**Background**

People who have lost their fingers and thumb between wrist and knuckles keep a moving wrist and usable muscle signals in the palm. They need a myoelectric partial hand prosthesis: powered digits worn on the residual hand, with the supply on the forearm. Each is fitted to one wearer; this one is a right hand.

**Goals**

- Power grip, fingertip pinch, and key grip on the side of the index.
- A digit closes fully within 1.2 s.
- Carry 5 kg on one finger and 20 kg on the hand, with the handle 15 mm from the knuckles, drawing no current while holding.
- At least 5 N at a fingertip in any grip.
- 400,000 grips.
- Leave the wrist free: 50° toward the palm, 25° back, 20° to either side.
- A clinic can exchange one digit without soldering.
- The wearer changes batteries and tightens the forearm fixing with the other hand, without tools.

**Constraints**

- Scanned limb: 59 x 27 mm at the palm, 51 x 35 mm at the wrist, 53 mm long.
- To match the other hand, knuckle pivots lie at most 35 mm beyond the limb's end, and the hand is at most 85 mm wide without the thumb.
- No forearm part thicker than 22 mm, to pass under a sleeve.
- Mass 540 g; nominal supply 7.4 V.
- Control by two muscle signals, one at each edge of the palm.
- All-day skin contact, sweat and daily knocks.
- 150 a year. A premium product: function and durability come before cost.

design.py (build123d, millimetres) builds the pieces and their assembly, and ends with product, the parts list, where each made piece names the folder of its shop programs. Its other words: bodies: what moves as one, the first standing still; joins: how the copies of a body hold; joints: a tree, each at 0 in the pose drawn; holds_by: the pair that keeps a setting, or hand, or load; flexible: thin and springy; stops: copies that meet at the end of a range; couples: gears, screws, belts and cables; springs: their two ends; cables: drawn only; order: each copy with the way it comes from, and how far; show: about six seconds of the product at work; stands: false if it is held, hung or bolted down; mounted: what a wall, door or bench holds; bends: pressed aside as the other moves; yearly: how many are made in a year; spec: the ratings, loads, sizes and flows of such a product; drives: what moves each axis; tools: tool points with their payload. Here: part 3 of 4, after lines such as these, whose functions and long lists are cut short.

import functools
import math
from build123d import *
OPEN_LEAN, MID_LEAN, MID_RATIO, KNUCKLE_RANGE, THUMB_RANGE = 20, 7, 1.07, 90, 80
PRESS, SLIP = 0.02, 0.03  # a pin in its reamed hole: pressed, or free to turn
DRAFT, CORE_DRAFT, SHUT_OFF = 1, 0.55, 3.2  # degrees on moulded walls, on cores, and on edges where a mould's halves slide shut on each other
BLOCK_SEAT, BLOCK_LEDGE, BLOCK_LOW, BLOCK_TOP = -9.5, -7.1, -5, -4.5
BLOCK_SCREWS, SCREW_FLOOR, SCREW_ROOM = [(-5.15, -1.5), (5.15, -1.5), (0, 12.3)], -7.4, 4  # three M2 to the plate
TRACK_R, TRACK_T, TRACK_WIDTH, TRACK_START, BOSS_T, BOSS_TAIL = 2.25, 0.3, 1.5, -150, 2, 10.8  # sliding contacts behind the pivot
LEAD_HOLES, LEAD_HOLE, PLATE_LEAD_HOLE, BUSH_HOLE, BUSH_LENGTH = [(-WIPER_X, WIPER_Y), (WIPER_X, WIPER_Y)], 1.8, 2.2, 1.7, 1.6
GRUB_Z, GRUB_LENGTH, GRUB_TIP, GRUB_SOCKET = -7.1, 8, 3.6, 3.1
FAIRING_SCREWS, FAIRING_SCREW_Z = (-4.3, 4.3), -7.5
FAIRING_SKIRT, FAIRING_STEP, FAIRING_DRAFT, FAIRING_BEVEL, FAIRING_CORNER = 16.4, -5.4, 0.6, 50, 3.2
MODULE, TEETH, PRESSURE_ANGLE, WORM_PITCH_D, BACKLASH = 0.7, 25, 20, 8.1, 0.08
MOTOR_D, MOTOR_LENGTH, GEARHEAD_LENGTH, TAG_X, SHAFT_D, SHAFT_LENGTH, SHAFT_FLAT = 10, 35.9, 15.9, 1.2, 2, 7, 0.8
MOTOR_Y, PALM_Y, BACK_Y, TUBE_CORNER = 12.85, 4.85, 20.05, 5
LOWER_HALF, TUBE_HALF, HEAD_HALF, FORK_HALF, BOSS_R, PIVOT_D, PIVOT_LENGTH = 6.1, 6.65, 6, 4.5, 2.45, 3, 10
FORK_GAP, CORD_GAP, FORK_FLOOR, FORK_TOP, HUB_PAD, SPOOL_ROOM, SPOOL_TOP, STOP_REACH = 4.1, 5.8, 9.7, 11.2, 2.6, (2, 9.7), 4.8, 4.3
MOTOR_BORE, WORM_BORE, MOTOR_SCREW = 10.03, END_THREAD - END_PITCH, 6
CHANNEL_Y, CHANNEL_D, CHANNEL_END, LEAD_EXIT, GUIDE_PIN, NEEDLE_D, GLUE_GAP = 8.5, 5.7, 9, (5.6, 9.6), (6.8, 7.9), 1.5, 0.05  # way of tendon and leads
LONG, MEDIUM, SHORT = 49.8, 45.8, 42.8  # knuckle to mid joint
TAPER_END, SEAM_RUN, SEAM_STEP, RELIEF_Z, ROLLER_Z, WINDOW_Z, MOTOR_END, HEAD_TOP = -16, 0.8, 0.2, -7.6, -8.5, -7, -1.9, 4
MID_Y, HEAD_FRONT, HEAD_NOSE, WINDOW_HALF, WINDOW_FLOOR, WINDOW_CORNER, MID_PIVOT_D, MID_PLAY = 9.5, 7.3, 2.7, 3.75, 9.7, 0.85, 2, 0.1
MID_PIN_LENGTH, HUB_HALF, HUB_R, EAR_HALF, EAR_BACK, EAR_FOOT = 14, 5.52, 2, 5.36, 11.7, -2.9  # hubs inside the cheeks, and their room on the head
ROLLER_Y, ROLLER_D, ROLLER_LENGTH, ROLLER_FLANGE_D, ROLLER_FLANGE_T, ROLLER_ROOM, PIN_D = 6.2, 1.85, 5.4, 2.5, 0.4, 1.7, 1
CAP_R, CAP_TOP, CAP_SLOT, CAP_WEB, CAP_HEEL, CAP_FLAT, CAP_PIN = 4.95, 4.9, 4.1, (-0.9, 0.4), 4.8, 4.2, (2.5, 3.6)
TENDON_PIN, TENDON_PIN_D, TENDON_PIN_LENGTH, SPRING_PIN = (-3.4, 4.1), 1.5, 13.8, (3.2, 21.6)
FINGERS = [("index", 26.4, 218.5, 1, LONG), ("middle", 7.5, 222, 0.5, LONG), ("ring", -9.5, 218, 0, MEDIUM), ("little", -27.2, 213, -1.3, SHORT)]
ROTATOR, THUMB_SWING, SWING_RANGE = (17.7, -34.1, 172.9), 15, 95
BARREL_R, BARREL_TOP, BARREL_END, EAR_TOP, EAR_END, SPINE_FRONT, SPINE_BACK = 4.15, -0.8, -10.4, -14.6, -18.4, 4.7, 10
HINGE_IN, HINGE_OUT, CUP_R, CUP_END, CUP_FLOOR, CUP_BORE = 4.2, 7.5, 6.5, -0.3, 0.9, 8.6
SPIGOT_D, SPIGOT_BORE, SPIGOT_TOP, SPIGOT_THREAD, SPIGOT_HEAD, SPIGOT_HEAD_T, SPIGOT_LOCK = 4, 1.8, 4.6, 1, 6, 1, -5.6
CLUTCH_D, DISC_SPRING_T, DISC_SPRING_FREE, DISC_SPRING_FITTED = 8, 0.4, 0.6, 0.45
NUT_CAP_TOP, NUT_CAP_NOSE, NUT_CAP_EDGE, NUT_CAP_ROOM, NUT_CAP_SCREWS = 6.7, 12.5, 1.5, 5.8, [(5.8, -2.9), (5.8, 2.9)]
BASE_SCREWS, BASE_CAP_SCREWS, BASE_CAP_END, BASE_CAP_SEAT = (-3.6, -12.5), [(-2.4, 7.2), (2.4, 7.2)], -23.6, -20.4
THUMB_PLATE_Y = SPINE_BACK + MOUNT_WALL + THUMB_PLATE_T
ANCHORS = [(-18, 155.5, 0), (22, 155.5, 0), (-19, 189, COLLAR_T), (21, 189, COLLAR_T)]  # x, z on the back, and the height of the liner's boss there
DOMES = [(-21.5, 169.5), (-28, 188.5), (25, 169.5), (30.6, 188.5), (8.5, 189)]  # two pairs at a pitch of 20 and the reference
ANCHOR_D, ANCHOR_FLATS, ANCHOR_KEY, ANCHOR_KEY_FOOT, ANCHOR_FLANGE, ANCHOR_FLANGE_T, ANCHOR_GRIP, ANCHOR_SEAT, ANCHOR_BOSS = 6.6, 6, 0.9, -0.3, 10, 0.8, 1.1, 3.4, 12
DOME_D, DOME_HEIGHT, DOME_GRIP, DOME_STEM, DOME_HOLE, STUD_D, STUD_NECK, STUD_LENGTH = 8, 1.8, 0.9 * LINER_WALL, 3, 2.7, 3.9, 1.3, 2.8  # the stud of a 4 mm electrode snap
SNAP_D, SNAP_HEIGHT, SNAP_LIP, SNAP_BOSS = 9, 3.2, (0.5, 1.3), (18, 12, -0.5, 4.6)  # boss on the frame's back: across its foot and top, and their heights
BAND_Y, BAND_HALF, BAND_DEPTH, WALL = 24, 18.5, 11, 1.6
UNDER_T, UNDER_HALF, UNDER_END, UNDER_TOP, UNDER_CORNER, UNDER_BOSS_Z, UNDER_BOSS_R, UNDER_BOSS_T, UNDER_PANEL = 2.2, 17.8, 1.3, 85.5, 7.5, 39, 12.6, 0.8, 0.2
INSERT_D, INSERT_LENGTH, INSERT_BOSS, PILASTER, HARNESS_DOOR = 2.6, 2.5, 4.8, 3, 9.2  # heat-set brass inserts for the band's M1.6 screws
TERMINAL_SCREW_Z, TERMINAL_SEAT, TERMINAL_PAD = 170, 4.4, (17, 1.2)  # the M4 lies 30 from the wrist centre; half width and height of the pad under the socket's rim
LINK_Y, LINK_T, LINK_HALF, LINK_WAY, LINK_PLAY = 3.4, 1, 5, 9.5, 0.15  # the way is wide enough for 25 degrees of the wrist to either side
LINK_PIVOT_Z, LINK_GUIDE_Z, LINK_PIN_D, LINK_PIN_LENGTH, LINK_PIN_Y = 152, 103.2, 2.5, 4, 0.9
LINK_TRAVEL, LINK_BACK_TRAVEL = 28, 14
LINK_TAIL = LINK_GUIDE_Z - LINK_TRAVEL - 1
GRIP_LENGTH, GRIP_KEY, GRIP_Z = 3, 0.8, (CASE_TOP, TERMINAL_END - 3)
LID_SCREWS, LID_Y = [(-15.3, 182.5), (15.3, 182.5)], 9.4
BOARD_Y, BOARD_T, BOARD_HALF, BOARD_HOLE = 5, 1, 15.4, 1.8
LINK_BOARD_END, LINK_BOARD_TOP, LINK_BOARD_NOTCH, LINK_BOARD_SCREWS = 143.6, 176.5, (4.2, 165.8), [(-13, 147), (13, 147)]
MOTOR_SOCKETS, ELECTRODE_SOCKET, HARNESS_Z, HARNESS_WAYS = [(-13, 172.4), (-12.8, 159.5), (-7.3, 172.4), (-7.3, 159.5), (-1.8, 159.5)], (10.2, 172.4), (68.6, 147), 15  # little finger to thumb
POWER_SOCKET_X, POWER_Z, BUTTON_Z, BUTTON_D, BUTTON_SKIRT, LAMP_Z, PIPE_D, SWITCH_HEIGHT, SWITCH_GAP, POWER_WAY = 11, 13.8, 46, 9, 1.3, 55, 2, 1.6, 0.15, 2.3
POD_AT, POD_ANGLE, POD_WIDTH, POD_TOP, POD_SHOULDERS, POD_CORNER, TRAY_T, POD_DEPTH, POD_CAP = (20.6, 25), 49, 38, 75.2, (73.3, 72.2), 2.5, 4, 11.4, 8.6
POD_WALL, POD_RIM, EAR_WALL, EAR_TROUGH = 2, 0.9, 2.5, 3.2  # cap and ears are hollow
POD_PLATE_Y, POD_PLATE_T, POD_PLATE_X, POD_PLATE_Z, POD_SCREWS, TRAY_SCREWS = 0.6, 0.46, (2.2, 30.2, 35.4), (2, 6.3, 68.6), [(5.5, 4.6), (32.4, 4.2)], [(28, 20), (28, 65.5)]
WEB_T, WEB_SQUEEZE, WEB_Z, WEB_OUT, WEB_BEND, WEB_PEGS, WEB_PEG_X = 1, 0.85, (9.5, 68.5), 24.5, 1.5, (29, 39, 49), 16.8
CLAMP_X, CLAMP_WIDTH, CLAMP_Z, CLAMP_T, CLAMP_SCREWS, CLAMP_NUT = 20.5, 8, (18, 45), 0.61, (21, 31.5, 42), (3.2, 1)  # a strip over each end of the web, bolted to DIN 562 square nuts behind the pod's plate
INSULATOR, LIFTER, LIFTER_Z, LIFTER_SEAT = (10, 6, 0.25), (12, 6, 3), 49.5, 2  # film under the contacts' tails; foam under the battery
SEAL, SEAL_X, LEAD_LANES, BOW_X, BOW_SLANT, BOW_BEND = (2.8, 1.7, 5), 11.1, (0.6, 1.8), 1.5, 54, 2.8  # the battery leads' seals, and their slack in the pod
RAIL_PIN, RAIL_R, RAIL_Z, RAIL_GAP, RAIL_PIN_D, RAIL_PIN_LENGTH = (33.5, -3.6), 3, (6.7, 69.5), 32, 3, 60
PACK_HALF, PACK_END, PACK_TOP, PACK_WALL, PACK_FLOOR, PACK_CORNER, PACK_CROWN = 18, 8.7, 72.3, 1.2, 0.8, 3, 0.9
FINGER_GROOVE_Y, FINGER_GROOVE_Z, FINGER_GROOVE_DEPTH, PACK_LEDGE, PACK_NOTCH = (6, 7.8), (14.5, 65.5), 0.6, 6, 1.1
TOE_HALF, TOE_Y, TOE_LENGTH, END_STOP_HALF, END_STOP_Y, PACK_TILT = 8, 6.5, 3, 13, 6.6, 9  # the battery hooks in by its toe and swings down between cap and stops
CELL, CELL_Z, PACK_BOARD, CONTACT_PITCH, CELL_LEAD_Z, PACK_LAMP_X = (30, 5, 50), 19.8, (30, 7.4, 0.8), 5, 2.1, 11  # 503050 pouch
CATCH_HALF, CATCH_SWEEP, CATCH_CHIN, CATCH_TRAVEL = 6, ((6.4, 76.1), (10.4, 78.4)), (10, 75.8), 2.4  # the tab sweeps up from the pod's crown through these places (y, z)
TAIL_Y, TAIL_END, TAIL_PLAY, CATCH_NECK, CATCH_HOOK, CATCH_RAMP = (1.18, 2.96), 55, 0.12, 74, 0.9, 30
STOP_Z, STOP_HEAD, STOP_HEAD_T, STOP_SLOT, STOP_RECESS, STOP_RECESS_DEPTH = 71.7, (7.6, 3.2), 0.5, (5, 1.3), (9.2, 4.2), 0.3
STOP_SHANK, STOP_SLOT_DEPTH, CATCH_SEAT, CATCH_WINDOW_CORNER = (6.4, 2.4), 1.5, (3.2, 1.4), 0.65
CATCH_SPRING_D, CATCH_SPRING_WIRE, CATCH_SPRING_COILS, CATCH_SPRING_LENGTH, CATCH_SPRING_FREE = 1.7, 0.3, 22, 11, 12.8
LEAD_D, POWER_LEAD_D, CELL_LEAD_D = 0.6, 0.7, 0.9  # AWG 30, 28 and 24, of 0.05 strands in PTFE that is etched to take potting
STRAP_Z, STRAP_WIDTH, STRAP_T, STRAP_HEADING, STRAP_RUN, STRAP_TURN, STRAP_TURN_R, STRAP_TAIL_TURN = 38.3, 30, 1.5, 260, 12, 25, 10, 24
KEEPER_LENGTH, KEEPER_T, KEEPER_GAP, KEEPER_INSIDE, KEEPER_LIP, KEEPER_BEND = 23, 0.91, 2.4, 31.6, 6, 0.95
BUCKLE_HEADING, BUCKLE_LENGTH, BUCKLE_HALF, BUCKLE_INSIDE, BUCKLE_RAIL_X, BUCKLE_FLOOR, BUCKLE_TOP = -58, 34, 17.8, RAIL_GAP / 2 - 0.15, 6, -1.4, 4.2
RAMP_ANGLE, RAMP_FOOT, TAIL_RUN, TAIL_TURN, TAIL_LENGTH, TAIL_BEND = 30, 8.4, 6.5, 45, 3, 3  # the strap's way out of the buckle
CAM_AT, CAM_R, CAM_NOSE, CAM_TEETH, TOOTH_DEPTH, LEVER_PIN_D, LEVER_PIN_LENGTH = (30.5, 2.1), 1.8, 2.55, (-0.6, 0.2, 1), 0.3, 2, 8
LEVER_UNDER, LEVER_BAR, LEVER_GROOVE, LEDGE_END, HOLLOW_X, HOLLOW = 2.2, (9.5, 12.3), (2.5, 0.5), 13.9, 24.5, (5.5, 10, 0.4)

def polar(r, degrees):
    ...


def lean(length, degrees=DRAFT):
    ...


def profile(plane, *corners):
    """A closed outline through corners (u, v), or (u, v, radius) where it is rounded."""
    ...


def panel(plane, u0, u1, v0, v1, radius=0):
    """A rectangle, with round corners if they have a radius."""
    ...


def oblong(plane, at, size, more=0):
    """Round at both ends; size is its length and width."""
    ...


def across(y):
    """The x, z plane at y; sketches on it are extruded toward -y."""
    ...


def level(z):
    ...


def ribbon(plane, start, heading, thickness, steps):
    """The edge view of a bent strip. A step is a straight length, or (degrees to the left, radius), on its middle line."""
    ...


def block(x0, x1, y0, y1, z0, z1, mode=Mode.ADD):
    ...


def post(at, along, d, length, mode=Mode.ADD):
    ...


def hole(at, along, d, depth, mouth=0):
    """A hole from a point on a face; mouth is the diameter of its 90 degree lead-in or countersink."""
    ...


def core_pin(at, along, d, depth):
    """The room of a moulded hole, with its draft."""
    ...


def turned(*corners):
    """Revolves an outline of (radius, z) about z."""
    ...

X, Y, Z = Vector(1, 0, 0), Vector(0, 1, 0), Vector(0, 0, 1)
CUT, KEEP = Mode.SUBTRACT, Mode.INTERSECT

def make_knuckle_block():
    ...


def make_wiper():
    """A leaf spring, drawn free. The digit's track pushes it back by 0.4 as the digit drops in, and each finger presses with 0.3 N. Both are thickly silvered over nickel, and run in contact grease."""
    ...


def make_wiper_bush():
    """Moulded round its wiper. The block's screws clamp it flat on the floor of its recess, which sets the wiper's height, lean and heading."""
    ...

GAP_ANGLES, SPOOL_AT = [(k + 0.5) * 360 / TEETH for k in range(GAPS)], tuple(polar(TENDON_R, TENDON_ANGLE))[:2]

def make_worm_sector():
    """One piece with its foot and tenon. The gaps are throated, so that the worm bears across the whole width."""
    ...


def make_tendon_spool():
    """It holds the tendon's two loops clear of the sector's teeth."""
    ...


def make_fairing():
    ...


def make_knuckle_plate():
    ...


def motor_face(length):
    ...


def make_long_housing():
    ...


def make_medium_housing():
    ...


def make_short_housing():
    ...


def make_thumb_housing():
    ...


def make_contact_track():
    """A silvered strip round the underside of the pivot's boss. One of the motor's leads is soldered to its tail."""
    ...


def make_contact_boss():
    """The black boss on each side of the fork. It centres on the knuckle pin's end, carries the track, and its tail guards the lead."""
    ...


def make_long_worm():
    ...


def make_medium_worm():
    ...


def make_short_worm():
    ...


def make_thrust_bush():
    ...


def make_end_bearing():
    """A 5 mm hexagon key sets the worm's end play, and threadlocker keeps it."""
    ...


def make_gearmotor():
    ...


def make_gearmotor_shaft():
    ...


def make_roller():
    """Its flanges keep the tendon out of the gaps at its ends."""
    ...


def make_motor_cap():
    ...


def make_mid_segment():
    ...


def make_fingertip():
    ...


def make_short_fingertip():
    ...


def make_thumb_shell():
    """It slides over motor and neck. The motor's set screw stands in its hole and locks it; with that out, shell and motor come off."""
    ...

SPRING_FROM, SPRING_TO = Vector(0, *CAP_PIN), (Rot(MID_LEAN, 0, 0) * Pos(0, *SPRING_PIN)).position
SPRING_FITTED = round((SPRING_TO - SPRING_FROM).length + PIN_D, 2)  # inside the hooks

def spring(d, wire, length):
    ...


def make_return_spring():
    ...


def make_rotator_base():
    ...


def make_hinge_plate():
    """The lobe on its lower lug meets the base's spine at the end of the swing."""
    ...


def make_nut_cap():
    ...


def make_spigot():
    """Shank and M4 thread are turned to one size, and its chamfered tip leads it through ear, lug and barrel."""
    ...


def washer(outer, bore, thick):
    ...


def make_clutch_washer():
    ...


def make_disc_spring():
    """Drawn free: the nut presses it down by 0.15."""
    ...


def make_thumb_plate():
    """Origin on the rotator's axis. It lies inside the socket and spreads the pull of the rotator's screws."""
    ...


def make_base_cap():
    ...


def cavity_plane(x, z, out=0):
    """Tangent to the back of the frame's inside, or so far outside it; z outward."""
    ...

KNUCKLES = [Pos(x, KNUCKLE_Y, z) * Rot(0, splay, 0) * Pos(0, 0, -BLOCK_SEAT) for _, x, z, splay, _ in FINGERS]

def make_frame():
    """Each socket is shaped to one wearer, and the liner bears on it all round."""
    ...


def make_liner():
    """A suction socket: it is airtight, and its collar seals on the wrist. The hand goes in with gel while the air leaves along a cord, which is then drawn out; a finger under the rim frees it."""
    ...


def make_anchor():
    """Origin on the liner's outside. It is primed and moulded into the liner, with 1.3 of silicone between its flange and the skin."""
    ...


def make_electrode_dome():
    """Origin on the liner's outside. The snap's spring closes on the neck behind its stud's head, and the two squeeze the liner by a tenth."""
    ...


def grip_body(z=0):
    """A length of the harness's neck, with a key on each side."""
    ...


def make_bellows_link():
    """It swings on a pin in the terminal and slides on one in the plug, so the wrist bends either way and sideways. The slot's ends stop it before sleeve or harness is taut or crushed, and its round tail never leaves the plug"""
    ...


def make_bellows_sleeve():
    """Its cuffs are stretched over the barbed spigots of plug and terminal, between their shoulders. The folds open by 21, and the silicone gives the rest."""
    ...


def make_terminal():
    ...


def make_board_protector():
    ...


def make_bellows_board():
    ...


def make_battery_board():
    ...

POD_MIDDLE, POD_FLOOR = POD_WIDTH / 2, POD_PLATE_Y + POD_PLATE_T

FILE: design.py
CONTACT_FOOT, CLAMP_Y = POD_FLOOR + INSULATOR[2], POD_PLATE_Y - WEB_SQUEEZE * WEB_T - CLAMP_T
CONTACT_PINS, CONTACT_SEAT, LEAD_HEIGHT = [(pole * CONTACT_PITCH / 2, pole * LEAD_LANES[0]) for pole in (1, -1)], CONTACT_FOOT + 1.4, INSULATOR[2] + 0.7
CATCH_SPRING_END = STOP_Z - STOP_SHANK[1] / 2 - CATCH_SPRING_LENGTH
TAIL_WAY, TUNNEL_END = (POD_FLOOR, TAIL_Y[1] + TAIL_PLAY), POD_PLATE_Z[2] + 0.1
TUNNEL = (2 * (CATCH_HALF + TAIL_PLAY) + TAIL_WAY[1] - TAIL_WAY[0], TAIL_WAY[1] - TAIL_WAY[0])
POD_PARTING, EARS = POD_FLOOR + SEAL[1], [(RAIL_Z[0], STRAP_Z - RAIL_GAP / 2), (STRAP_Z + RAIL_GAP / 2, RAIL_Z[1])]


def pod_plate_outline(y, play=0):
    (x0, x1, x2), (z0, z1, z2) = POD_PLATE_X, POD_PLATE_Z
    return profile(across(y), (x0 - play, z0 - play, 1), (x2 + play, z0 - play, 1), (x2 + play, z1 + play, 0.5), (x1 + play, z1 + play), (x1 + play, z2 + play, 1), (x0 - play, z2 + play, 1))

def pod_envelope():
    (px, py), narrower = RAIL_PIN, lean(POD_DEPTH - POD_PARTING)
    with BuildSketch(across(POD_PARTING)) as plan:
        with BuildLine():
            Polyline((-0.01, POD_SHOULDERS[0]), (-0.01, 0), (POD_WIDTH + 0.01, 0), (POD_WIDTH + 0.01, POD_SHOULDERS[1]))
            ThreePointArc((POD_WIDTH + 0.01, POD_SHOULDERS[1]), (POD_MIDDLE, POD_TOP), (-0.01, POD_SHOULDERS[0]))
        make_face()
        fillet(plan.vertices(), POD_CORNER)
    with BuildPart() as body:
        extrude(plan.sketch, POD_PARTING, dir=-Y)
        extrude(plan.sketch, POD_DEPTH - POD_PARTING, dir=Y, taper=DRAFT)
        extrude(profile(level(-1), (0, 0, 0.8), (POD_WIDTH, 0, 1.5), (POD_WIDTH, POD_PARTING), (POD_WIDTH - narrower, POD_DEPTH, 4.6), (narrower, POD_DEPTH, 4.6), (0, POD_PARTING)), POD_TOP + 2, mode=KEEP)
        for z0, z1 in EARS:  # the strap rail's two ears
            add(rounded_rib(0, py - RAIL_R, RAIL_R + lean(-py), z0, z1))
    return body.part


def rounded_rib(root, crest, half, z0, z1):
    """Along the rail, with draft on its flanks and ends."""
    with BuildPart() as body:
        extrude(panel(across(root), RAIL_PIN[0] - half, RAIL_PIN[0] + half, z0, z1), root - crest, taper=DRAFT)
        fillet(body.faces().sort_by(Axis.Y)[0].edges().filter_by(Axis.Z), half - lean(root - crest) - 0.05)
    return body.part


@functools.cache
def pod_bay():
    """What is open toward the battery."""
    cap, stop = lambda y: (y, POD_CAP - lean(y - TRAY_T)), PACK_TOP + 0.1
    with BuildPart() as body:
        extrude(profile(Plane.YZ.offset(-1), cap(TRAY_T), cap(15), (15, POD_TOP + 1), (TRAY_T, POD_TOP + 1)), POD_WIDTH + 2)
        for side in (-1, 1):  # a rim along each side, and a fixed stop on each side of the catch
            block(POD_MIDDLE + side * (PACK_HALF + 0.1), POD_MIDDLE + side * (POD_MIDDLE + 1), TRAY_T, TRAY_T + POD_RIM, 0, POD_TOP + 1, CUT)
            extrude(profile(Plane.YZ.offset(POD_MIDDLE + side * END_STOP_HALF), (TRAY_T, stop), (END_STOP_Y, stop + 0.3), (END_STOP_Y, POD_TOP + 1), (TRAY_T, POD_TOP + 1)), -side * (END_STOP_HALF - CATCH_HALF - 0.3), mode=CUT)
        block(POD_MIDDLE - CATCH_HALF - 0.3, POD_MIDDLE + CATCH_HALF + 0.3, TAIL_WAY[1], TRAY_T, CATCH_NECK - 0.1, POD_TOP + 1)
        block(POD_MIDDLE - LIFTER[0] / 2 - 0.2, POD_MIDDLE + LIFTER[0] / 2 + 0.2, LIFTER_SEAT, TRAY_T, LIFTER_Z - LIFTER[1] / 2 - 0.2, LIFTER_Z + LIFTER[1] / 2 + 0.2)
        for z0, z1 in EARS:
            add(rounded_rib(TRAY_T, RAIL_PIN[1] - EAR_TROUGH / 2, EAR_TROUGH / 2 + lean(TRAY_T - RAIL_PIN[1]), z0 + EAR_WALL, z1 - EAR_WALL))
    return body.part


@functools.cache
def pod_pockets():
    """What is open toward the arm, and lies under the pod's plate."""
    (left, _), (right, _), roof = *POD_SCREWS, POD_DEPTH - POD_WALL
    with BuildPart() as body:
        extrude(pod_plate_outline(POD_FLOOR, 0.1), POD_FLOOR)
        block(-1, POD_PLATE_X[0], -1, POD_PLATE_Y, WEB_Z[0] - 0.1, WEB_Z[1] + 0.1)
        extrude(panel(across(POD_FLOOR), left + INSERT_BOSS / 2, right - INSERT_BOSS / 2, POD_WALL, POD_CAP - POD_WALL, 1), POD_FLOOR - roof, taper=DRAFT)
        extrude(panel(across(TOE_Y + 0.1), POD_MIDDLE - TOE_HALF - 0.15, POD_MIDDLE + TOE_HALF + 0.15, PACK_END - TOE_LENGTH - 0.2, POD_CAP + 0.6), TOE_Y + 0.1 - POD_FLOOR, taper=-SHUT_OFF)  # the battery's toe hooks in here
        for spots, top in ((POD_SCREWS, roof - 1), (TRAY_SCREWS, TRAY_T)):
            for x, z in spots:
                core_pin((x, POD_FLOOR, z), Y, INSERT_D, top - POD_FLOOR)
        for z in CLAMP_SCREWS:
            post((CLAMP_X, POD_FLOOR, z), Y, 1.8, TRAY_T - POD_FLOOR)
            block(CLAMP_X - CLAMP_NUT[0] / 2 - 0.05, CLAMP_X + CLAMP_NUT[0] / 2 + 0.05, POD_FLOOR, POD_FLOOR + CLAMP_NUT[1] + 0.1, z - CLAMP_NUT[0] / 2 - 0.05, z + CLAMP_NUT[0] / 2 + 0.05)
        block(POD_MIDDLE - 5.1, POD_MIDDLE + 5.1, POD_FLOOR, TRAY_T - 0.7, POWER_Z - 3.1, POWER_Z + 3.1)  # contact block
        block(POD_MIDDLE - 4.1, POD_MIDDLE + 4.1, POD_FLOOR, TRAY_T, POWER_Z - 2.1, POWER_Z + 2.1)
        block(SEAL_X, POD_MIDDLE, POD_FLOOR, POD_PARTING, POWER_Z - SEAL[2] / 2, POWER_Z + SEAL[2] / 2)  # the battery leads' seal, and the room for their slack
        block(BOW_X, SEAL_X, POD_PLATE_Y, POD_PARTING, POWER_Z - POWER_WAY, POWER_Z + POWER_WAY + 3.5)
        block(-1, POD_PLATE_X[0], 0, POD_PARTING, POWER_Z - POWER_WAY, POWER_Z + POWER_WAY)
        block(POD_MIDDLE - CATCH_HALF - TAIL_PLAY, POD_MIDDLE + CATCH_HALF + TAIL_PLAY, *TAIL_WAY, TAIL_END - 0.5, TUNNEL_END)
    return body.part


@functools.cache
def pod_blank():
    with BuildPart() as piece:
        add(pod_envelope())
        add([pod_bay(), pod_pockets()], mode=CUT)
        extrude(panel(across(STOP_RECESS_DEPTH), POD_MIDDLE - STOP_RECESS[0] / 2, POD_MIDDLE + STOP_RECESS[0] / 2, STOP_Z - STOP_RECESS[1] / 2, STOP_Z + STOP_RECESS[1] / 2, 1.6), 1, mode=CUT)
        extrude(oblong(across(TRAY_T), (POD_MIDDLE, STOP_Z), STOP_SHANK), TRAY_T, mode=CUT)
    return piece.part


@functools.cache
def make_right_pod():
    """The rail's pin is pressed through the end walls of both ears."""
    with BuildPart() as piece:
        add(pod_blank())
        extrude(oblong(level(TUNNEL_END - 0.2), (POD_MIDDLE, sum(TAIL_WAY) / 2), TUNNEL), POD_TOP, mode=CUT)  # the catch's tail slides in here
        hole((*RAIL_PIN, RAIL_Z[1]), -Z, RAIL_PIN_D - PRESS, RAIL_Z[1] - RAIL_Z[0])
    return piece.part


def make_left_pod():
    return mirror(make_right_pod(), Plane.YZ)


def make_pod_plate():
    """Origin in the middle of its thickness, so that the left pod takes it turned over."""
    with BuildPart() as piece:
        extrude(pod_plate_outline(0), POD_PLATE_T / 2, both=True)
        for x, z in (*POD_SCREWS, *TRAY_SCREWS, *((CLAMP_X, z) for z in CLAMP_SCREWS)):
            hole((x, -1, z), Y, 1.8, 2)
    return piece.part


WEB_MIDDLE, WEB_FACE = BAND_Y + UNDER_T + WEB_T / 2, POD_PLATE_Y - WEB_T / 2
WEB_KNEE = (POD_AT[1] + WEB_FACE * math.cos(math.radians(POD_ANGLE)) - WEB_MIDDLE) / math.sin(math.radians(POD_ANGLE))
WEB_KNEE_X = POD_AT[0] + WEB_KNEE * math.cos(math.radians(POD_ANGLE)) + WEB_FACE * math.sin(math.radians(POD_ANGLE))
WEB_TANGENT = (WEB_BEND + WEB_T / 2) * math.tan(math.radians(POD_ANGLE / 2))
WEB_NOTCH = LINK_TAIL - LINK_HALF - LINK_BACK_TRAVEL - 1
WEB_LEG, WEB_KNEE_STEP = WEB_OUT - WEB_KNEE, (-POD_ANGLE, WEB_BEND + WEB_T / 2)
WEB_START = Vector(-WEB_KNEE_X, 0) - polar(WEB_LEG, POD_ANGLE)
WEB_STEPS = [WEB_LEG - WEB_TANGENT, WEB_KNEE_STEP, 2 * (WEB_KNEE_X - WEB_TANGENT), WEB_KNEE_STEP, WEB_LEG - WEB_TANGENT]


def make_hinge_web():
    """Rubber-coated nylon webbing, in one length from pod to pod, so that the strap's pull passes the case by."""
    with BuildPart() as piece:
        extrude(ribbon(level(WEB_Z[0]), tuple(WEB_START)[:2], POD_ANGLE, WEB_T, WEB_STEPS), WEB_Z[1] - WEB_Z[0], dir=Z)
        for side in (-1, 1):
            at, normal = WEB_START + polar(WEB_OUT - CLAMP_X, POD_ANGLE) - polar(1, POD_ANGLE + 90), polar(1, 90 + side * POD_ANGLE)
            for z in WEB_PEGS:
                hole((side * WEB_PEG_X, -1, z), Y, 1.6, 2)
            for z in CLAMP_SCREWS:
                hole((side * at.X, at.Y, z), normal, 1.8, 2)
        extrude(panel(across(1), -LINK_WAY - 1, LINK_WAY + 1, WEB_NOTCH, WEB_Z[1] + 9, LINK_HALF), 2, mode=CUT)  # room for the link's tail
    return piece.part


def make_web_clamp():
    with BuildPart() as piece:
        extrude(panel(across(CLAMP_T), -CLAMP_WIDTH / 2, CLAMP_WIDTH / 2, *CLAMP_Z, 1.5), CLAMP_T)
        for z in CLAMP_SCREWS:
            hole((0, 0, z), Y, 1.8, CLAMP_T)
    return piece.part


def pad(width, length, thick):
    with BuildPart() as piece:
        extrude(panel(across(thick), -width / 2, width / 2, -length / 2, length / 2, 0.5), thick)
    return piece.part


def make_contact_insulator():
    return pad(*INSULATOR)


def make_lifting_pad():
    """Drawn free. The battery squeezes it by a third, and it lifts that end 1.5 when the catch is drawn."""
    return pad(*LIFTER)


def pack_section(z, crown=0):
    top = POD_DEPTH + crown
    half = PACK_HALF - lean(top - TRAY_T)
    return profile(level(z), (-PACK_HALF, TRAY_T), (PACK_HALF, TRAY_T), (half, top, PACK_CORNER), (-half, top, PACK_CORNER))


@functools.cache
def pack_room():
    floor, side = TRAY_T + PACK_FLOOR, PACK_HALF - PACK_WALL - FINGER_GROOVE_DEPTH
    with BuildPart() as body:
        extrude(panel(across(floor), -side, side, PACK_END + PACK_WALL + 0.1, PACK_TOP - PACK_WALL - PACK_NOTCH + 0.2, 1.6), floor - POD_DEPTH + PACK_WALL, taper=DRAFT)
        fillet(body.faces().sort_by(Axis.Y)[-1].edges(), 1)
        extrude(pack_floor_outline(floor, 0.05), PACK_FLOOR)
    return body.part


def shell_blank():
    with BuildPart() as piece:
        loft([pack_section(PACK_END - 0.1), pack_section((PACK_END + PACK_TOP) / 2, PACK_CROWN), pack_section(PACK_TOP + 0.1)])
        extrude(profile(across(TRAY_T), (-PACK_HALF - 0.02, PACK_END), (PACK_HALF + 0.02, PACK_END), (PACK_HALF + 0.02, PACK_TOP, 4), (-PACK_HALF - 0.02, PACK_TOP, 4)), -10, taper=DRAFT, mode=KEEP)
        extrude(profile(Plane.YZ, (TRAY_T, PACK_END + 0.3), (TRAY_T, PACK_END - TOE_LENGTH), (TOE_Y - 0.4, PACK_END - TOE_LENGTH), (TOE_Y, PACK_END - TOE_LENGTH + 0.4), (TOE_Y, PACK_END + 0.3)), TOE_HALF, both=True)
        add(pack_room(), mode=CUT)
        extrude(panel(across(PACK_LEDGE), -CATCH_HALF - 0.3, CATCH_HALF + 0.3, PACK_TOP - PACK_NOTCH, PACK_TOP + 1), -10, taper=-DRAFT, mode=CUT)  # the catch's hook lies on this ledge
        hole((PACK_LAMP_X, POD_DEPTH + PACK_CROWN, POWER_Z), -Y, PIPE_D + 0.05, 3)
    return piece.part


def make_battery_shell():
    with BuildPart() as piece:
        add(shell_blank())
        for side in (-1, 1):
            extrude(panel(Plane.YZ.offset(side * (PACK_HALF - FINGER_GROOVE_DEPTH)), *FINGER_GROOVE_Y, *FINGER_GROOVE_Z, 0.85), side, mode=CUT)
    return piece.part


def pack_floor_outline(y, play=0):
    return panel(across(y), 1 - PACK_HALF - play, PACK_HALF - 1 + play, PACK_END + 1 - play, PACK_TOP - 1.2 + play, 2.2)


def make_battery_floor():
    with BuildPart() as piece:
        extrude(pack_floor_outline(TRAY_T + PACK_FLOOR), PACK_FLOOR)
        for x in (-CONTACT_PITCH / 2, CONTACT_PITCH / 2, 1.5 * CONTACT_PITCH):  # plus, minus, and the thermistor's pad for the charging dock
            extrude(panel(across(TRAY_T + PACK_FLOOR), x - 1.6, x + 1.6, POWER_Z - 2.8, POWER_Z + 2.2, 0.6), PACK_FLOOR, mode=CUT)
    return piece.part


def catch_blank():
    hook, tip, ramp, (crest, lip) = PACK_LEDGE + 0.05, PACK_TOP - CATCH_HOOK, PACK_LEDGE + 2.4, CATCH_SWEEP
    with BuildPart() as piece:
        with BuildSketch(Plane.YZ) as side:
            with BuildLine():
                Polyline((TAIL_Y[0], POD_TOP), (TAIL_Y[0], TAIL_END), (TAIL_Y[1], TAIL_END), (TAIL_Y[1], CATCH_NECK), (TRAY_T + 0.2, CATCH_NECK), (hook, PACK_TOP + 0.2), (hook, tip), (hook + 0.5, tip),
                         (ramp, tip + lean(ramp - hook - 0.5, CATCH_RAMP)), (ramp, CATCH_NECK - 0.6), CATCH_CHIN, lip)
                ThreePointArc(lip, crest, (TAIL_Y[0], POD_TOP))
            make_face()
            for corner, radius in ((lip, 0.4), (CATCH_CHIN, 1.5)):
                fillet(side.vertices().sort_by_distance((*corner, 0))[0], radius)
        extrude(amount=CATCH_HALF, both=True, taper=CORE_DRAFT)
    return piece.part


def make_catch():
    """Pulled toward the hand, it frees the battery; the battery's edge pushes its hook aside on the way in, by a slope of 30 degrees."""
    half, wire = STOP_SHANK[0] / 2 + 0.2, CATCH_SPRING_D / 2 + 0.1
    with BuildPart() as piece:
        add(catch_blank())
        with BuildSketch(across(TAIL_Y[1])):  # one window for the stop, the spring, and the spring's flat seat
            add(panel(Plane.XY, -half, half, STOP_Z - STOP_SHANK[1] / 2 - CATCH_TRAVEL, STOP_Z + STOP_SHANK[1] / 2, CATCH_WINDOW_CORNER))
            add(panel(Plane.XY, -wire, wire, CATCH_SPRING_END, STOP_Z))
            add(panel(Plane.XY, -CATCH_SEAT[0] / 2, CATCH_SEAT[0] / 2, CATCH_SPRING_END, CATCH_SPRING_END + CATCH_SEAT[1], CATCH_WINDOW_CORNER))
        extrude(amount=TAIL_Y[1], mode=CUT)
    return piece.part


def make_catch_stop():
    """Origin on the floor of its recess. It stands in both walls of the catch's tunnel, ends the catch's travel either way and backs its spring."""
    with BuildPart() as piece:
        extrude(oblong(across(0), (0, 0), STOP_SHANK, -GLUE_GAP), STOP_RECESS_DEPTH - TRAY_T + 0.05)
        chamfer(piece.faces().sort_by(Axis.Y)[-1].edges(), 0.2)
        extrude(oblong(across(0), (0, 0), STOP_HEAD), STOP_HEAD_T)
        extrude(oblong(across(-STOP_HEAD_T), (0, 0), STOP_SLOT), -STOP_SLOT_DEPTH, mode=CUT)
    return piece.part


def make_catch_spring():
    return spring(CATCH_SPRING_D, CATCH_SPRING_WIRE, CATCH_SPRING_LENGTH)


PODS = [Pos(side * POD_AT[0], POD_AT[1]) * Rot(0, 0, -side * POD_ANGLE) for side in (1, -1)]
RAIL_PINS = [(pod * Pos(side * RAIL_PIN[0], RAIL_PIN[1])).position for pod, side in zip(PODS, (1, -1))]
LOOP_R = (RAIL_PIN_D + STRAP_T) / 2
STRAP_START = RAIL_PINS[0] + polar(LOOP_R, STRAP_HEADING + 90)
KEEPER_HEADING = STRAP_HEADING - STRAP_TURN
KEEPER_START = STRAP_START + polar(STRAP_RUN, STRAP_HEADING) + polar(STRAP_TURN_R, STRAP_HEADING - 90) + polar(STRAP_TURN_R, KEEPER_HEADING + 90)


def strap_path():
    """It is cut to the wearer's arm. From the free tail that tightens it, through the buckle, round the arm and the right pod's pin, back into the keeper: start, heading and steps."""
    foot = RAIL_PINS[1] + polar(RAMP_FOOT + STRAP_T / 2 * math.tan(math.radians(RAMP_ANGLE / 2)), BUCKLE_HEADING) + polar(BUCKLE_FLOOR + STRAP_T / 2, BUCKLE_HEADING - 90)
    low, high = (TAIL_BEND * math.tan(math.radians(angle / 2)) for angle in (RAMP_ANGLE, TAIL_TURN))
    heading = BUCKLE_HEADING + RAMP_ANGLE + TAIL_TURN
    start = foot - polar(TAIL_RUN, BUCKLE_HEADING + RAMP_ANGLE) - polar(TAIL_LENGTH + high, heading)
    arc_end, back = KEEPER_START + polar(KEEPER_LENGTH + 0.5, KEEPER_HEADING), KEEPER_HEADING - 180
    along, left, swing = polar(1, BUCKLE_HEADING), polar(1, BUCKLE_HEADING + 90), math.radians(back - BUCKLE_HEADING)
    radius = (arc_end - foot).dot(left) / (1 - math.cos(swing))
    layer, close = STRAP_T + 0.05, math.radians(STRAP_TAIL_TURN)
    slant = (LOOP_R * (1 + math.cos(close)) - layer - 3 * (1 - math.cos(close))) / math.sin(close)
    beside = STRAP_RUN - (LOOP_R + 3) * math.sin(close) - slant * math.cos(close)
    return (start.X, start.Y), heading, [TAIL_LENGTH, (-TAIL_TURN, TAIL_BEND), TAIL_RUN - low - high, (-RAMP_ANGLE, TAIL_BEND), (arc_end - foot).dot(along) - low - radius * math.sin(swing), (back - BUCKLE_HEADING, radius),
                                         KEEPER_LENGTH + 0.5, (STRAP_TURN, STRAP_TURN_R), STRAP_RUN, (180 + STRAP_TAIL_TURN, LOOP_R), slant, (-STRAP_TAIL_TURN, 3), beside, (-STRAP_TURN, STRAP_TURN_R - layer), KEEPER_LENGTH]


def make_strap():
    start, heading, steps = strap_path()
    with BuildPart() as piece:
        extrude(ribbon(Plane.XY, start, heading, STRAP_T, steps), STRAP_WIDTH / 2, both=True)
    return piece.part


KEEPER_BEND_STEP = (90, KEEPER_BEND + KEEPER_T / 2)
KEEPER_STEPS = [KEEPER_LIP, KEEPER_BEND_STEP, KEEPER_GAP - 2 * KEEPER_BEND, KEEPER_BEND_STEP, KEEPER_INSIDE - 2 * KEEPER_BEND, KEEPER_BEND_STEP, KEEPER_GAP - 2 * KEEPER_BEND, KEEPER_BEND_STEP, KEEPER_LIP]


def make_keeper():
    """It squeezes the strap and its folded tail by a fifth; x runs along the strap, y away from the arm."""
    with BuildPart() as piece:
        extrude(ribbon(Plane.YZ, (-(KEEPER_GAP + KEEPER_T) / 2, KEEPER_LIP + KEEPER_BEND - KEEPER_INSIDE / 2), -90, KEEPER_T, KEEPER_STEPS), KEEPER_LENGTH / 2 - 0.3, both=True)
    return piece.part


RAMP_TOP = RAMP_FOOT - (RAIL_R - BUCKLE_FLOOR) / math.tan(math.radians(RAMP_ANGLE))


def make_buckle_frame():
    """Origin on the left pod's pin; x toward the strap, y away from the arm. The strap runs right through, and the ramp leads it out over the knuckle."""
    with BuildPart() as piece:
        extrude(panel(across(BUCKLE_TOP), BUCKLE_RAIL_X, BUCKLE_LENGTH, -BUCKLE_HALF, BUCKLE_HALF, 1.5), BUCKLE_TOP + RAIL_R)
        block(0, BUCKLE_LENGTH, -RAIL_R, BUCKLE_TOP, -BUCKLE_INSIDE, BUCKLE_INSIDE, CUT)
        extrude(profile(Plane.XY, (-RAIL_R, -RAIL_R, RAIL_R - 0.01), (BUCKLE_LENGTH, -RAIL_R), (BUCKLE_LENGTH, BUCKLE_FLOOR), (RAMP_FOOT, BUCKLE_FLOOR), (RAMP_TOP, RAIL_R), (-RAIL_R, RAIL_R, RAIL_R - 0.01)), BUCKLE_INSIDE, both=True)
        block(BUCKLE_RAIL_X, LEDGE_END, LEVER_UNDER, BUCKLE_TOP, -BUCKLE_HALF, BUCKLE_HALF, CUT)
        hole((0, 0, -BUCKLE_INSIDE), Z, RAIL_PIN_D + 0.1, 2 * BUCKLE_INSIDE)
        hole((*CAM_AT, -BUCKLE_HALF), Z, LEVER_PIN_D + 0.05, 2 * BUCKLE_HALF)
    return piece.part


def make_buckle_lever():
    """Its three teeth squeeze the strap by a third, past centre, and a pull on the strap shuts it harder. The ends of its bar lie on the frame's ledges, where a fingertip lifts them."""
    half, (cx, cy), top = BUCKLE_INSIDE - 0.15, CAM_AT, CAM_AT[1] + CAM_R
    nose, back, front, (start, neck) = cy - CAM_NOSE, cx + CAM_TEETH[0] - 0.1, cx + CAM_TEETH[-1] + 0.1, LEVER_BAR
    with BuildPart() as piece:
        extrude(profile(Plane.XY, (start, LEVER_UNDER), (cx - CAM_R, LEVER_UNDER), (cx - CAM_R, nose + back - cx + CAM_R), (back, nose), (front, nose), (cx + CAM_R, nose + cx + CAM_R - front),
                        (cx + CAM_R, top - 1), (cx + CAM_R - 1, top), (start + 0.6, top), (start, top - 0.6)), BUCKLE_HALF, both=True)
        for side in (-1, 1):
            extrude(panel(across(top), neck, cx + 9, side * half, side * (half + 9), 1.25), top - nose, mode=CUT)
            hole((cx, cy, side * half), -side * Z, LEVER_PIN_D, LEVER_PIN_LENGTH + half - BUCKLE_HALF + 0.3)
        for x in (cx + (a + b) / 2 for a, b in zip(CAM_TEETH, CAM_TEETH[1:])):
            extrude(profile(Plane.XY, (x - TOOTH_DEPTH, nose), (x + TOOTH_DEPTH, nose), (x, nose + TOOTH_DEPTH)), half, both=True, mode=CUT)
        block(neck, neck + LEVER_GROOVE[0], top - LEVER_GROOVE[1], top, -BUCKLE_HALF, BUCKLE_HALF, CUT)
        with BuildSketch(across(top)):
            with Locations((HOLLOW_X, 0)):
                Ellipse(*HOLLOW[:2])
        extrude(amount=HOLLOW[2], mode=CUT)
    return piece.part


# ================================================================ Bought parts

def screw(d, length, head, height, key=0, flat=False):
    """Origin under the head, or on top of a countersunk one; the shank points to -z. key: hexagon socket, or 0 for a cross recess."""
    r, top = d / 2, 0 if flat else height
    crown = [(r, -height), (head / 2, 0)] if flat else [(r, 0), (head / 2, 0), (head / 2, 0.85 * height), (0.46 * head, height)] if height > 0.9 * d else [(r, 0), (head / 2, 0), (head / 2, 0.25 * height), (0.42 * head, 0.65 * height), (0.26 * head, height)]
    with BuildPart() as piece:
        turned((0, -length), (0.76 * r, -length), (r, 0.24 * r - length), *crown, (0, top))
        with BuildSketch(level(top)):
            if key:
                RegularPolygon(key / 2, 6, major_radius=False)
            else:
                Rectangle(0.45 * head, 0.11 * head)
                Rectangle(0.11 * head, 0.45 * head)
        extrude(amount=-0.55 * height, mode=CUT)
    return piece.part


def set_screw(d, length, key):
    with BuildPart() as piece:
        turned((0, -length), (0.38 * d, -length), (d / 2, 0.12 * d - length), (d / 2, 0), (0, 0))
        with BuildSketch():
            RegularPolygon(key / 2, 6, major_radius=False)
        extrude(amount=-0.4 * min(length, 1.5 * d), mode=CUT)
    return piece.part


def dowel(d, length):
    with BuildPart() as piece:
        Cylinder(d / 2, length, align=(Align.CENTER, Align.CENTER, Align.MIN))
        chamfer(piece.edges().filter_by(GeomType.CIRCLE), 0.1 * d)
    return piece.part


def make_rotator_nut():
    """DIN 546 M4. A forked driver sets the thumb's friction with the leads in place."""
    with BuildPart() as piece:
        turned((2, 0), (4, 0), (4, 3.5), (2, 3.5))
        block(-4, 4, -0.7, 0.7, 2.3, 3.5, CUT)
    return piece.part


def square_nut(d, across_flats, height):
    with BuildPart() as piece:
        with BuildSketch():
            Rectangle(across_flats, across_flats)
            Circle(d / 2, mode=CUT)
        extrude(amount=height)
    return piece.part


def insert(d, length):
    with BuildPart() as piece:
        turned((d / 2, 0), (d / 2 + 0.5, 0), (d / 2 + 0.5, -length), (d / 2, -length))
    return piece.part


def click_socket(ways):
    """Molex Pico-EZmate header, 1.2 mm pitch; the plug clicks in from above, and its wires leave toward -y."""
    half = 0.6 * ways + 0.9
    with BuildPart() as piece:
        block(-half, half, -2.5, 2, 0, 1.4)
        block(0.6 - half, half - 0.6, -2.5, 1.2, 0.3, 1.4, CUT)
        block(0.6 - half, 1.1 - half, 0.6, 1.2, 0.3, 1.4)  # key
        block(-half, half, -2.1, -0.9, 0.3, 0.9, CUT)  # windows for the plug's catches
    return piece.part


def click_plug(ways):
    half = 0.6 * ways + 0.3
    with BuildPart() as piece:
        block(-half, half, -2.6, 1.2, 0.3, 1.55)
        block(-half, 0.5 - half, 0.6, 1.2, 0.3, 1.55, CUT)
        extrude(profile(across(-1), (-half, 0.3), (half, 0.3), (half + 0.3, 0.88), (-half - 0.3, 0.88)), 1)
    return piece.part


def make_harness_socket():
    """JST SH side-entry header, 1 mm pitch; its mouth faces -y."""
    half = HARNESS_WAYS / 2 + 1
    with BuildPart() as piece:
        block(-half, half, -2.6, 1.7, 0, 2.95)
        block(0.6 - half, half - 0.6, -2.6, 0.6, 0.6, 2.4, CUT)
        block(0.6 - half, 1.1 - half, -2.6, 0.6, 1.9, 2.4)  # key
    return piece.part


def make_harness_plug():
    half = HARNESS_WAYS / 2 + 0.4
    with BuildPart() as piece:
        block(-half - 0.01, half + 0.01, -2.6, 0.6, 0.59, 2.41)
        block(-half - 0.01, 0.5 - half, -2.6, 0.6, 1.9, 2.41, CUT)
        block(-half - 0.1, half + 0.1, -4.4, -2.6, 0.2, 2.8)
    return piece.part


def make_harness_grip():
    """Potting that sets round the wires just behind each plug. It takes their pull and keeps the plug home"""
    with BuildPart() as piece:
        add(grip_body())
        for k in range(HARNESS_WAYS):
            hole((k - (HARNESS_WAYS - 1) / 2, BOARD_Y + BOARD_T + 1.5, 0), Z, LEAD_D, GRIP_LENGTH)
    return piece.part


def make_lead_seal():
    """Potting that sets round the four battery leads, shuts their way and takes their pull"""
    length, height, width = SEAL
    with BuildPart() as piece:
        block(-length / 2, length / 2, 0, height, -width / 2, width / 2)
        for z in (pole * lane for pole in (1, -1) for lane in LEAD_LANES):
            hole((-length / 2, LEAD_HEIGHT, z), X, POWER_LEAD_D, length)
    return piece.part


def make_electrode_snap():
    room, lip = STUD_D / 2 + 0.1, DOME_STEM / 2 + 0.02
    with BuildPart() as piece:
        turned((room, 0), (SNAP_D / 2, 0), (SNAP_D / 2, SNAP_HEIGHT), (0, SNAP_HEIGHT), (0, STUD_LENGTH + 0.1), (room, STUD_LENGTH + 0.1), (room, SNAP_LIP[1] + room - lip), (lip, SNAP_LIP[1]), (lip, SNAP_LIP[0]))
    return piece.part


def make_contact_block():
    with BuildPart() as piece:
        block(-5, 5, CONTACT_FOOT, TRAY_T - 0.7, -3, 3)
        block(-4, 4, CONTACT_FOOT, TRAY_T - 0.1, -2, 2)
        block(-5, 5, CONTACT_FOOT, CONTACT_SEAT, -POWER_WAY, POWER_WAY, CUT)
        for x, z in CONTACT_PINS:
            hole((x, CONTACT_FOOT, z), Y, 1.8, TRAY_T)
    return piece.part


def make_contact_pin():
    """Solder tail, barrel, and the plunger as the battery's pad presses it in."""
    tip = TRAY_T + PACK_FLOOR
    with BuildPart() as piece:
        turned((0, CONTACT_FOOT + 0.2), (0.3, CONTACT_FOOT + 0.2), (0.3, CONTACT_SEAT), (0.91, CONTACT_SEAT), (0.91, TRAY_T - 0.1), (0.6, TRAY_T - 0.1), (0.6, tip - 0.2), (0.4, tip), (0, tip))
    return piece.part


def make_cell():
    with BuildPart() as piece:
        extrude(panel(Plane.XY, -CELL[0] / 2, CELL[0] / 2, 0, CELL[1], 1.5), CELL[2])
    return piece.part


def make_power_switch():
    with BuildPart() as piece:
        block(-1.5, 1.5, -1.25, 1.25, 0, SWITCH_HEIGHT - 0.4)
        post((0, 0, 0), Z, 1.5, SWITCH_HEIGHT)
    return piece.part


def make_light_pipe():
    with BuildPart() as piece:
        turned((0, 0), (PIPE_D / 2, 0), (PIPE_D / 2, -4), (0, -4))
    return piece.part


# ================================================================ Where the pieces go

def facing(at, way, side=None):
    """The place at a point whose z looks the given way."""
    return Location(Plane(at, side, way) if side else Plane(at, z_dir=way))


def point(place, *at):
    return (place * Pos(*at)).position


def way(place, direction):
    return point(place, *direction) - place.position


NAMES, LENGTHS = [f[0] for f in FINGERS] + ["thumb"], [f[4] for f in FINGERS] + [SHORT]
BASE = Pos(*ROTATOR)
SWUNG = BASE * Rot(0, 0, -THUMB_SWING)
BLOCKS = [*KNUCKLES, SWUNG * facing((HINGE_OUT - BLOCK_SEAT, 0, 0), X, -Y)]
HOUSINGS = [knuckle * Rot(OPEN_LEAN, 0, 0) for knuckle in BLOCKS]
WORM_PHASE = 90 - (-OPEN_LEAN * TEETH + 180) % 360  # a thread of the worm stands in a gap of the sector
BEARINGS = [place * Pos(0, MOTOR_Y, 0) for place in HOUSINGS]
WORMS = [place * Rot(0, 0, WORM_PHASE) for place in BEARINGS]
BOSSES = [place * Pos(side * (FORK_HALF + BOSS_T / 2), 0, 0) for place in HOUSINGS for side in (-1, 1)]
MOTORS = [place * Pos(0, MOTOR_Y, motor_face(length)) for place, length in zip(HOUSINGS, LENGTHS)]
SHAFTS = [place * Pos(0, 0, motor_face(length)) for place, length in zip(WORMS, LENGTHS)]
HEADS = [place * Pos(0, MID_Y, length) for place, length in zip(HOUSINGS[:4], LENGTHS)]

MIDS = [head * Rot(MID_LEAN, 0, 0) for head in HEADS]
ROLLERS = [head * Pos(0, ROLLER_Y - MID_Y, ROLLER_Z) for head in HEADS]
SPRING_WAY = (SPRING_TO - SPRING_FROM).normalized()
SPRING_ENDS = [SPRING_FROM + SPRING_WAY * (run - PIN_D / 2) for run in (0, SPRING_FITTED)]
ANCHOR_PLACES, DOME_PLACES = ([Location(cavity_plane(*spot)) for spot in spots] for spots in (ANCHORS, DOMES))
BAND = Pos(0, BAND_Y, 0)
BOARDS = BAND * facing((0, BOARD_Y, 0), Y, -X)  # a board's x is the hand's -x
on_board = lambda x, z, turn=0: BOARDS * Pos(-x, z, BOARD_T) * Rot(0, 0, turn)
MOTOR_PLUGS = [on_board(*at, 180) for at in MOTOR_SOCKETS]
POWER_PLUGS = [BAND * facing((side * POWER_SOCKET_X, BOARD_Y, POWER_Z), -Y, side * Z) for side in (1, -1)]
ELECTRODE_PLUG = on_board(*ELECTRODE_SOCKET, 180)
HARNESS_PLUGS = [on_board(0, HARNESS_Z[0], 180), on_board(0, HARNESS_Z[1])]
PACKS = [pod * Pos(side * POD_MIDDLE, 0, 0) for pod, side in zip(PODS, (1, -1))]
PACK_BOARDS = [pack * facing((0, TRAY_T + PACK_FLOOR, POWER_Z), Y, -X) for pack in PACKS]
BUCKLE = facing(RAIL_PINS[1] + Z * STRAP_Z, -Z, polar(1, BUCKLE_HEADING))
KEEPER = Pos(KEEPER_START + Z * STRAP_Z) * Rot(0, 0, KEEPER_HEADING) * Pos(KEEPER_LENGTH / 2 + 0.2, -(STRAP_T + 0.05) / 2, 0)


def crosswise(place, y, z, length):
    """The place of a pin that lies along x, centred."""
    return place * facing((-length / 2, y, z), X)


if __name__ == "__main__":
    knuckle_plate, knuckle_block, worm_sector, fairing, wiper, wiper_bush = make_knuckle_plate(), make_knuckle_block(), make_worm_sector(), make_fairing(), make_wiper(), make_wiper_bush()
    gearmotor, gearmotor_shaft, thrust_bush, end_bearing, track, boss = make_gearmotor(), make_gearmotor_shaft(), make_thrust_bush(), make_end_bearing(), make_contact_track(), make_contact_boss()
    motor_cap, roller, mid_segment, return_spring, tip = make_motor_cap(), make_roller(), make_mid_segment(), make_return_spring(), make_fingertip()
    anchor, dome, snap, pod_plate, clamp, insulator, lifter = make_anchor(), make_electrode_dome(), make_electrode_snap(), make_pod_plate(), make_web_clamp(), make_contact_insulator(), make_lifting_pad()
    shell, floor, cell, battery_board, contacts, catch, catch_spring = make_battery_shell(), make_battery_floor(), make_cell(), make_battery_board(), make_contact_block(), make_catch(), make_catch_spring()
    socket_2, plug_2, harness_socket, harness_plug, light_pipe, contact_pin = click_socket(2), click_plug(2), make_harness_socket(), make_harness_plug(), make_light_pipe(), make_contact_pin()
    m2x5, m2x6, m3x10, m4x5, m2_5x6 = screw(2, 5, 3.8, 2, 1.5), screw(2, 6, 3.8, 2, 1.5), screw(3, 10, 5.7, 1.65, 2), screw(4, 5, 7.6, 2.2, 2.5), screw(2.5, 6, 5.6, 1.55, 1.5, True)
    lid_screw, cap_screw, short_screw, pod_screw, band_insert = screw(1.6, 6, 3.2, 0.8, flat=True), screw(1.6, 5, 3.2, 0.8, flat=True), screw(1.6, 4, 3, 0.9), screw(1.6, 2.5, 3, 0.9), insert(1.6, INSERT_LENGTH)
    grub, m2x2, plug_insert, clamp_nut = set_screw(3, GRUB_LENGTH, 1.5), set_screw(2, 2, 0.9), insert(2.5, 4), square_nut(1.6, *CLAMP_NUT)
    knuckle_pin, mid_pin, tendon_pin, guide_pin, pin_10, pin_8 = dowel(PIVOT_D, PIVOT_LENGTH), dowel(MID_PIVOT_D, MID_PIN_LENGTH), dowel(TENDON_PIN_D, TENDON_PIN_LENGTH), dowel(NEEDLE_D, 8.8), dowel(PIN_D, 10), dowel(PIN_D, 8)
    spool, bush, socket_4, plug_4 = make_tendon_spool(), washer(BUSH_HOLE + 0.1, 1.2, BUSH_LENGTH), click_socket(4), click_plug(4)
    rail_pin, catch_stop, lever_pin = dowel(RAIL_PIN_D, RAIL_PIN_LENGTH), make_catch_stop(), dowel(LEVER_PIN_D, LEVER_PIN_LENGTH)
    link_pin, grip, seal = dowel(LINK_PIN_D, LINK_PIN_LENGTH), make_harness_grip(), make_lead_seal()
    assembly = Compound(children=[
        Location() * make_frame(),  # Frame-1
        Location() * make_liner(),  # Liner-1
        *[place * anchor for place in ANCHOR_PLACES],  # Anchor
        *[place * Pos(0, 0, ANCHOR_SEAT) * m4x5 for place in ANCHOR_PLACES],  # Anchor screw
        *[place * dome for place in DOME_PLACES],  # Electrode dome
        *[place * snap for place in DOME_PLACES],  # Electrode snap
        *[place * knuckle_plate for place in KNUCKLES],  # Knuckle plate
        *[place * knuckle_block for place in BLOCKS],  # Knuckle block
        *[place * Pos(x, y, SCREW_FLOOR) * m2x6 for place in KNUCKLES for x, y in BLOCK_SCREWS],  # Knuckle screw
        *[BLOCKS[4] * Pos(x, y, SCREW_FLOOR) * m2x5 for x, y in BLOCK_SCREWS],  # Thumb knuckle screw
        *[place * facing((0, GRUB_TIP - GRUB_LENGTH, GRUB_Z), -Y) * grub for place in BLOCKS],  # Digit grub screw
        *[place * fairing for place in BLOCKS],  # Fairing
        *[place * facing((x, FAIRING_SKIRT, FAIRING_SCREW_Z), Y) * m2x5 for place in BLOCKS for x in FAIRING_SCREWS],  # Fairing screw
        *[place * Pos(x, y, 0) * wiper_bush for place in BLOCKS for x, y in LEAD_HOLES],  # Wiper bush
        *[place * Pos(x, y, 0) * wiper for place in BLOCKS for x, y in LEAD_HOLES],  # Wiper
        *[place * worm_sector for place in BLOCKS],  # Worm sector
        *[place * facing((0, *SPOOL_AT), X) * spool for place in KNUCKLES],  # Tendon spool
        *[place * boss for place in BOSSES],  # Contact boss
        *[place * track for place in BOSSES],  # Contact track
        *[place * facing((side * CORD_GAP / 2, *LEAD_EXIT), side * X) * bush for place in HOUSINGS for side in (-1, 1)],  # Fork bush
        *[crosswise(place, *GUIDE_PIN, 8.8) * guide_pin for place in HOUSINGS[:4]],  # Guide pin
        *[crosswise(place, 0, 0, PIVOT_LENGTH) * knuckle_pin for place in HOUSINGS],  # Knuckle pin
        *[place * make_long_housing() for place in HOUSINGS[:2]],  # Long housing
        HOUSINGS[2] * make_medium_housing(),  # Medium housing-1
        HOUSINGS[3] * make_short_housing(),  # Short housing-1
        HOUSINGS[4] * make_thumb_housing(),  # Thumb housing-1
        *[place * make_long_worm() for place in WORMS[:2]],  # Long worm
        WORMS[2] * make_medium_worm(),  # Medium worm-1
        *[place * make_short_worm() for place in WORMS[3:]],  # Short worm
        *[place * gearmotor for place in MOTORS],  # Gearmotor
        *[place * gearmotor_shaft for place in SHAFTS],  # Gearmotor shaft
        *[place * facing((0, MOTOR_D / 2 + 2, MOTOR_SCREW), Y) * m2x2 for place in MOTORS],  # Motor set screw
        *[place * thrust_bush for place in BEARINGS],  # Thrust bush
        *[place * end_bearing for place in BEARINGS],  # End bearing
        *[place * motor_cap for place in HEADS],  # Motor cap
        *[place * facing((0, 0, 0), X) * roller for place in ROLLERS],  # Roller
        *[crosswise(place, 0, 0, 10) * pin_10 for place in ROLLERS],  # Roller pin
        *[crosswise(place, *CAP_PIN, 8) * pin_8 for place in HEADS],  # Cap pin
        *[place * facing(SPRING_ENDS[0], SPRING_WAY, X.cross(SPRING_WAY)) * return_spring for place in HEADS],  # Return spring
        *[place * mid_segment for place in MIDS],  # Mid segment
        *[crosswise(place, 0, 0, MID_PIN_LENGTH) * mid_pin for place in HEADS],  # Mid pin
        *[crosswise(place, *TENDON_PIN, TENDON_PIN_LENGTH) * tendon_pin for place in MIDS],  # Tendon pin
        *[crosswise(place, *SPRING_PIN, 10) * pin_10 for place in MIDS],  # Spring pin
        MIDS[0] * tip,  # Index tip-1
        *[place * tip for place in MIDS[1:3]],  # Fingertip
        MIDS[3] * make_short_fingertip(),  # Short fingertip-1
        HOUSINGS[4] * make_thumb_shell(),  # Thumb shell-1
        BASE * make_thumb_plate(),  # Thumb plate-1
        BASE * make_rotator_base(),  # Rotator base-1
        *[BASE * facing((0, THUMB_PLATE_Y, z), Y) * m3x10 for z in BASE_SCREWS],  # Rotator screw
        BASE * make_spigot(),  # Spigot-1
        BASE * facing((-SPIGOT_D / 2 + 0.015 - 2, 0, SPIGOT_LOCK), -X) * m2x2,  # Spigot set screw-1
        BASE * Pos(0, 0, BARREL_TOP) * make_clutch_washer(),  # Clutch washer-1
        BASE * Pos(0, 0, CUP_FLOOR) * make_disc_spring(),  # Disc spring-1
        BASE * Pos(0, 0, CUP_FLOOR + DISC_SPRING_FITTED) * make_rotator_nut(),  # Rotator nut-1
        SWUNG * make_hinge_plate(),  # Hinge plate-1
        SWUNG * make_nut_cap(),  # Nut cap-1
        *[SWUNG * Pos(x, y, NUT_CAP_TOP) * cap_screw for x, y in NUT_CAP_SCREWS],  # Nut cap screw
        BASE * make_base_cap(),  # Base cap-1
        *[BASE * facing((x, y, BASE_CAP_SEAT), -Z) * m2x5 for x, y in BASE_CAP_SCREWS],  # Base cap screw
        BAND * facing((0, 0, TERMINAL_SCREW_Z), Y) * insert(4, 5),  # Terminal insert-1
        BAND * make_terminal(),  # Terminal-1
        BAND * facing((0, TERMINAL_SEAT, TERMINAL_SCREW_Z), Y) * screw(4, 8, 7.6, 2.2, 2.5),  # Terminal screw-1
        BAND * make_board_protector(),  # Board protector-1
        *[BAND * facing((x, BAND_DEPTH, z), Y) * lid_screw for x, z in LID_SCREWS],  # Protector screw
        BOARDS * make_bellows_board(),  # Bellows board-1
        *[BAND * facing((x, BOARD_Y + BOARD_T, z), Y) * short_screw for x, z in LINK_BOARD_SCREWS],  # Bellows board screw
        *[place * socket_2 for place in MOTOR_PLUGS],  # Motor socket
        *[place * plug_2 for place in MOTOR_PLUGS],  # Motor plug
        ELECTRODE_PLUG * click_socket(len(DOMES)),  # Electrode socket-1
        ELECTRODE_PLUG * click_plug(len(DOMES)),  # Electrode plug-1
        *[place * harness_socket for place in HARNESS_PLUGS],  # Harness socket
        *[place * harness_plug for place in HARNESS_PLUGS],  # Harness plug
        *[BAND * Pos(0, 0, z) * grip for z in GRIP_Z],  # Harness grip
        BAND * make_bellows_link(),  # Bellows link-1
        *[BAND * facing((0, LINK_PIN_Y, z), Y) * link_pin for z in (LINK_GUIDE_Z, LINK_PIVOT_Z)],  # Link pin
        BAND * make_bellows_sleeve(),  # Bellows sleeve-1
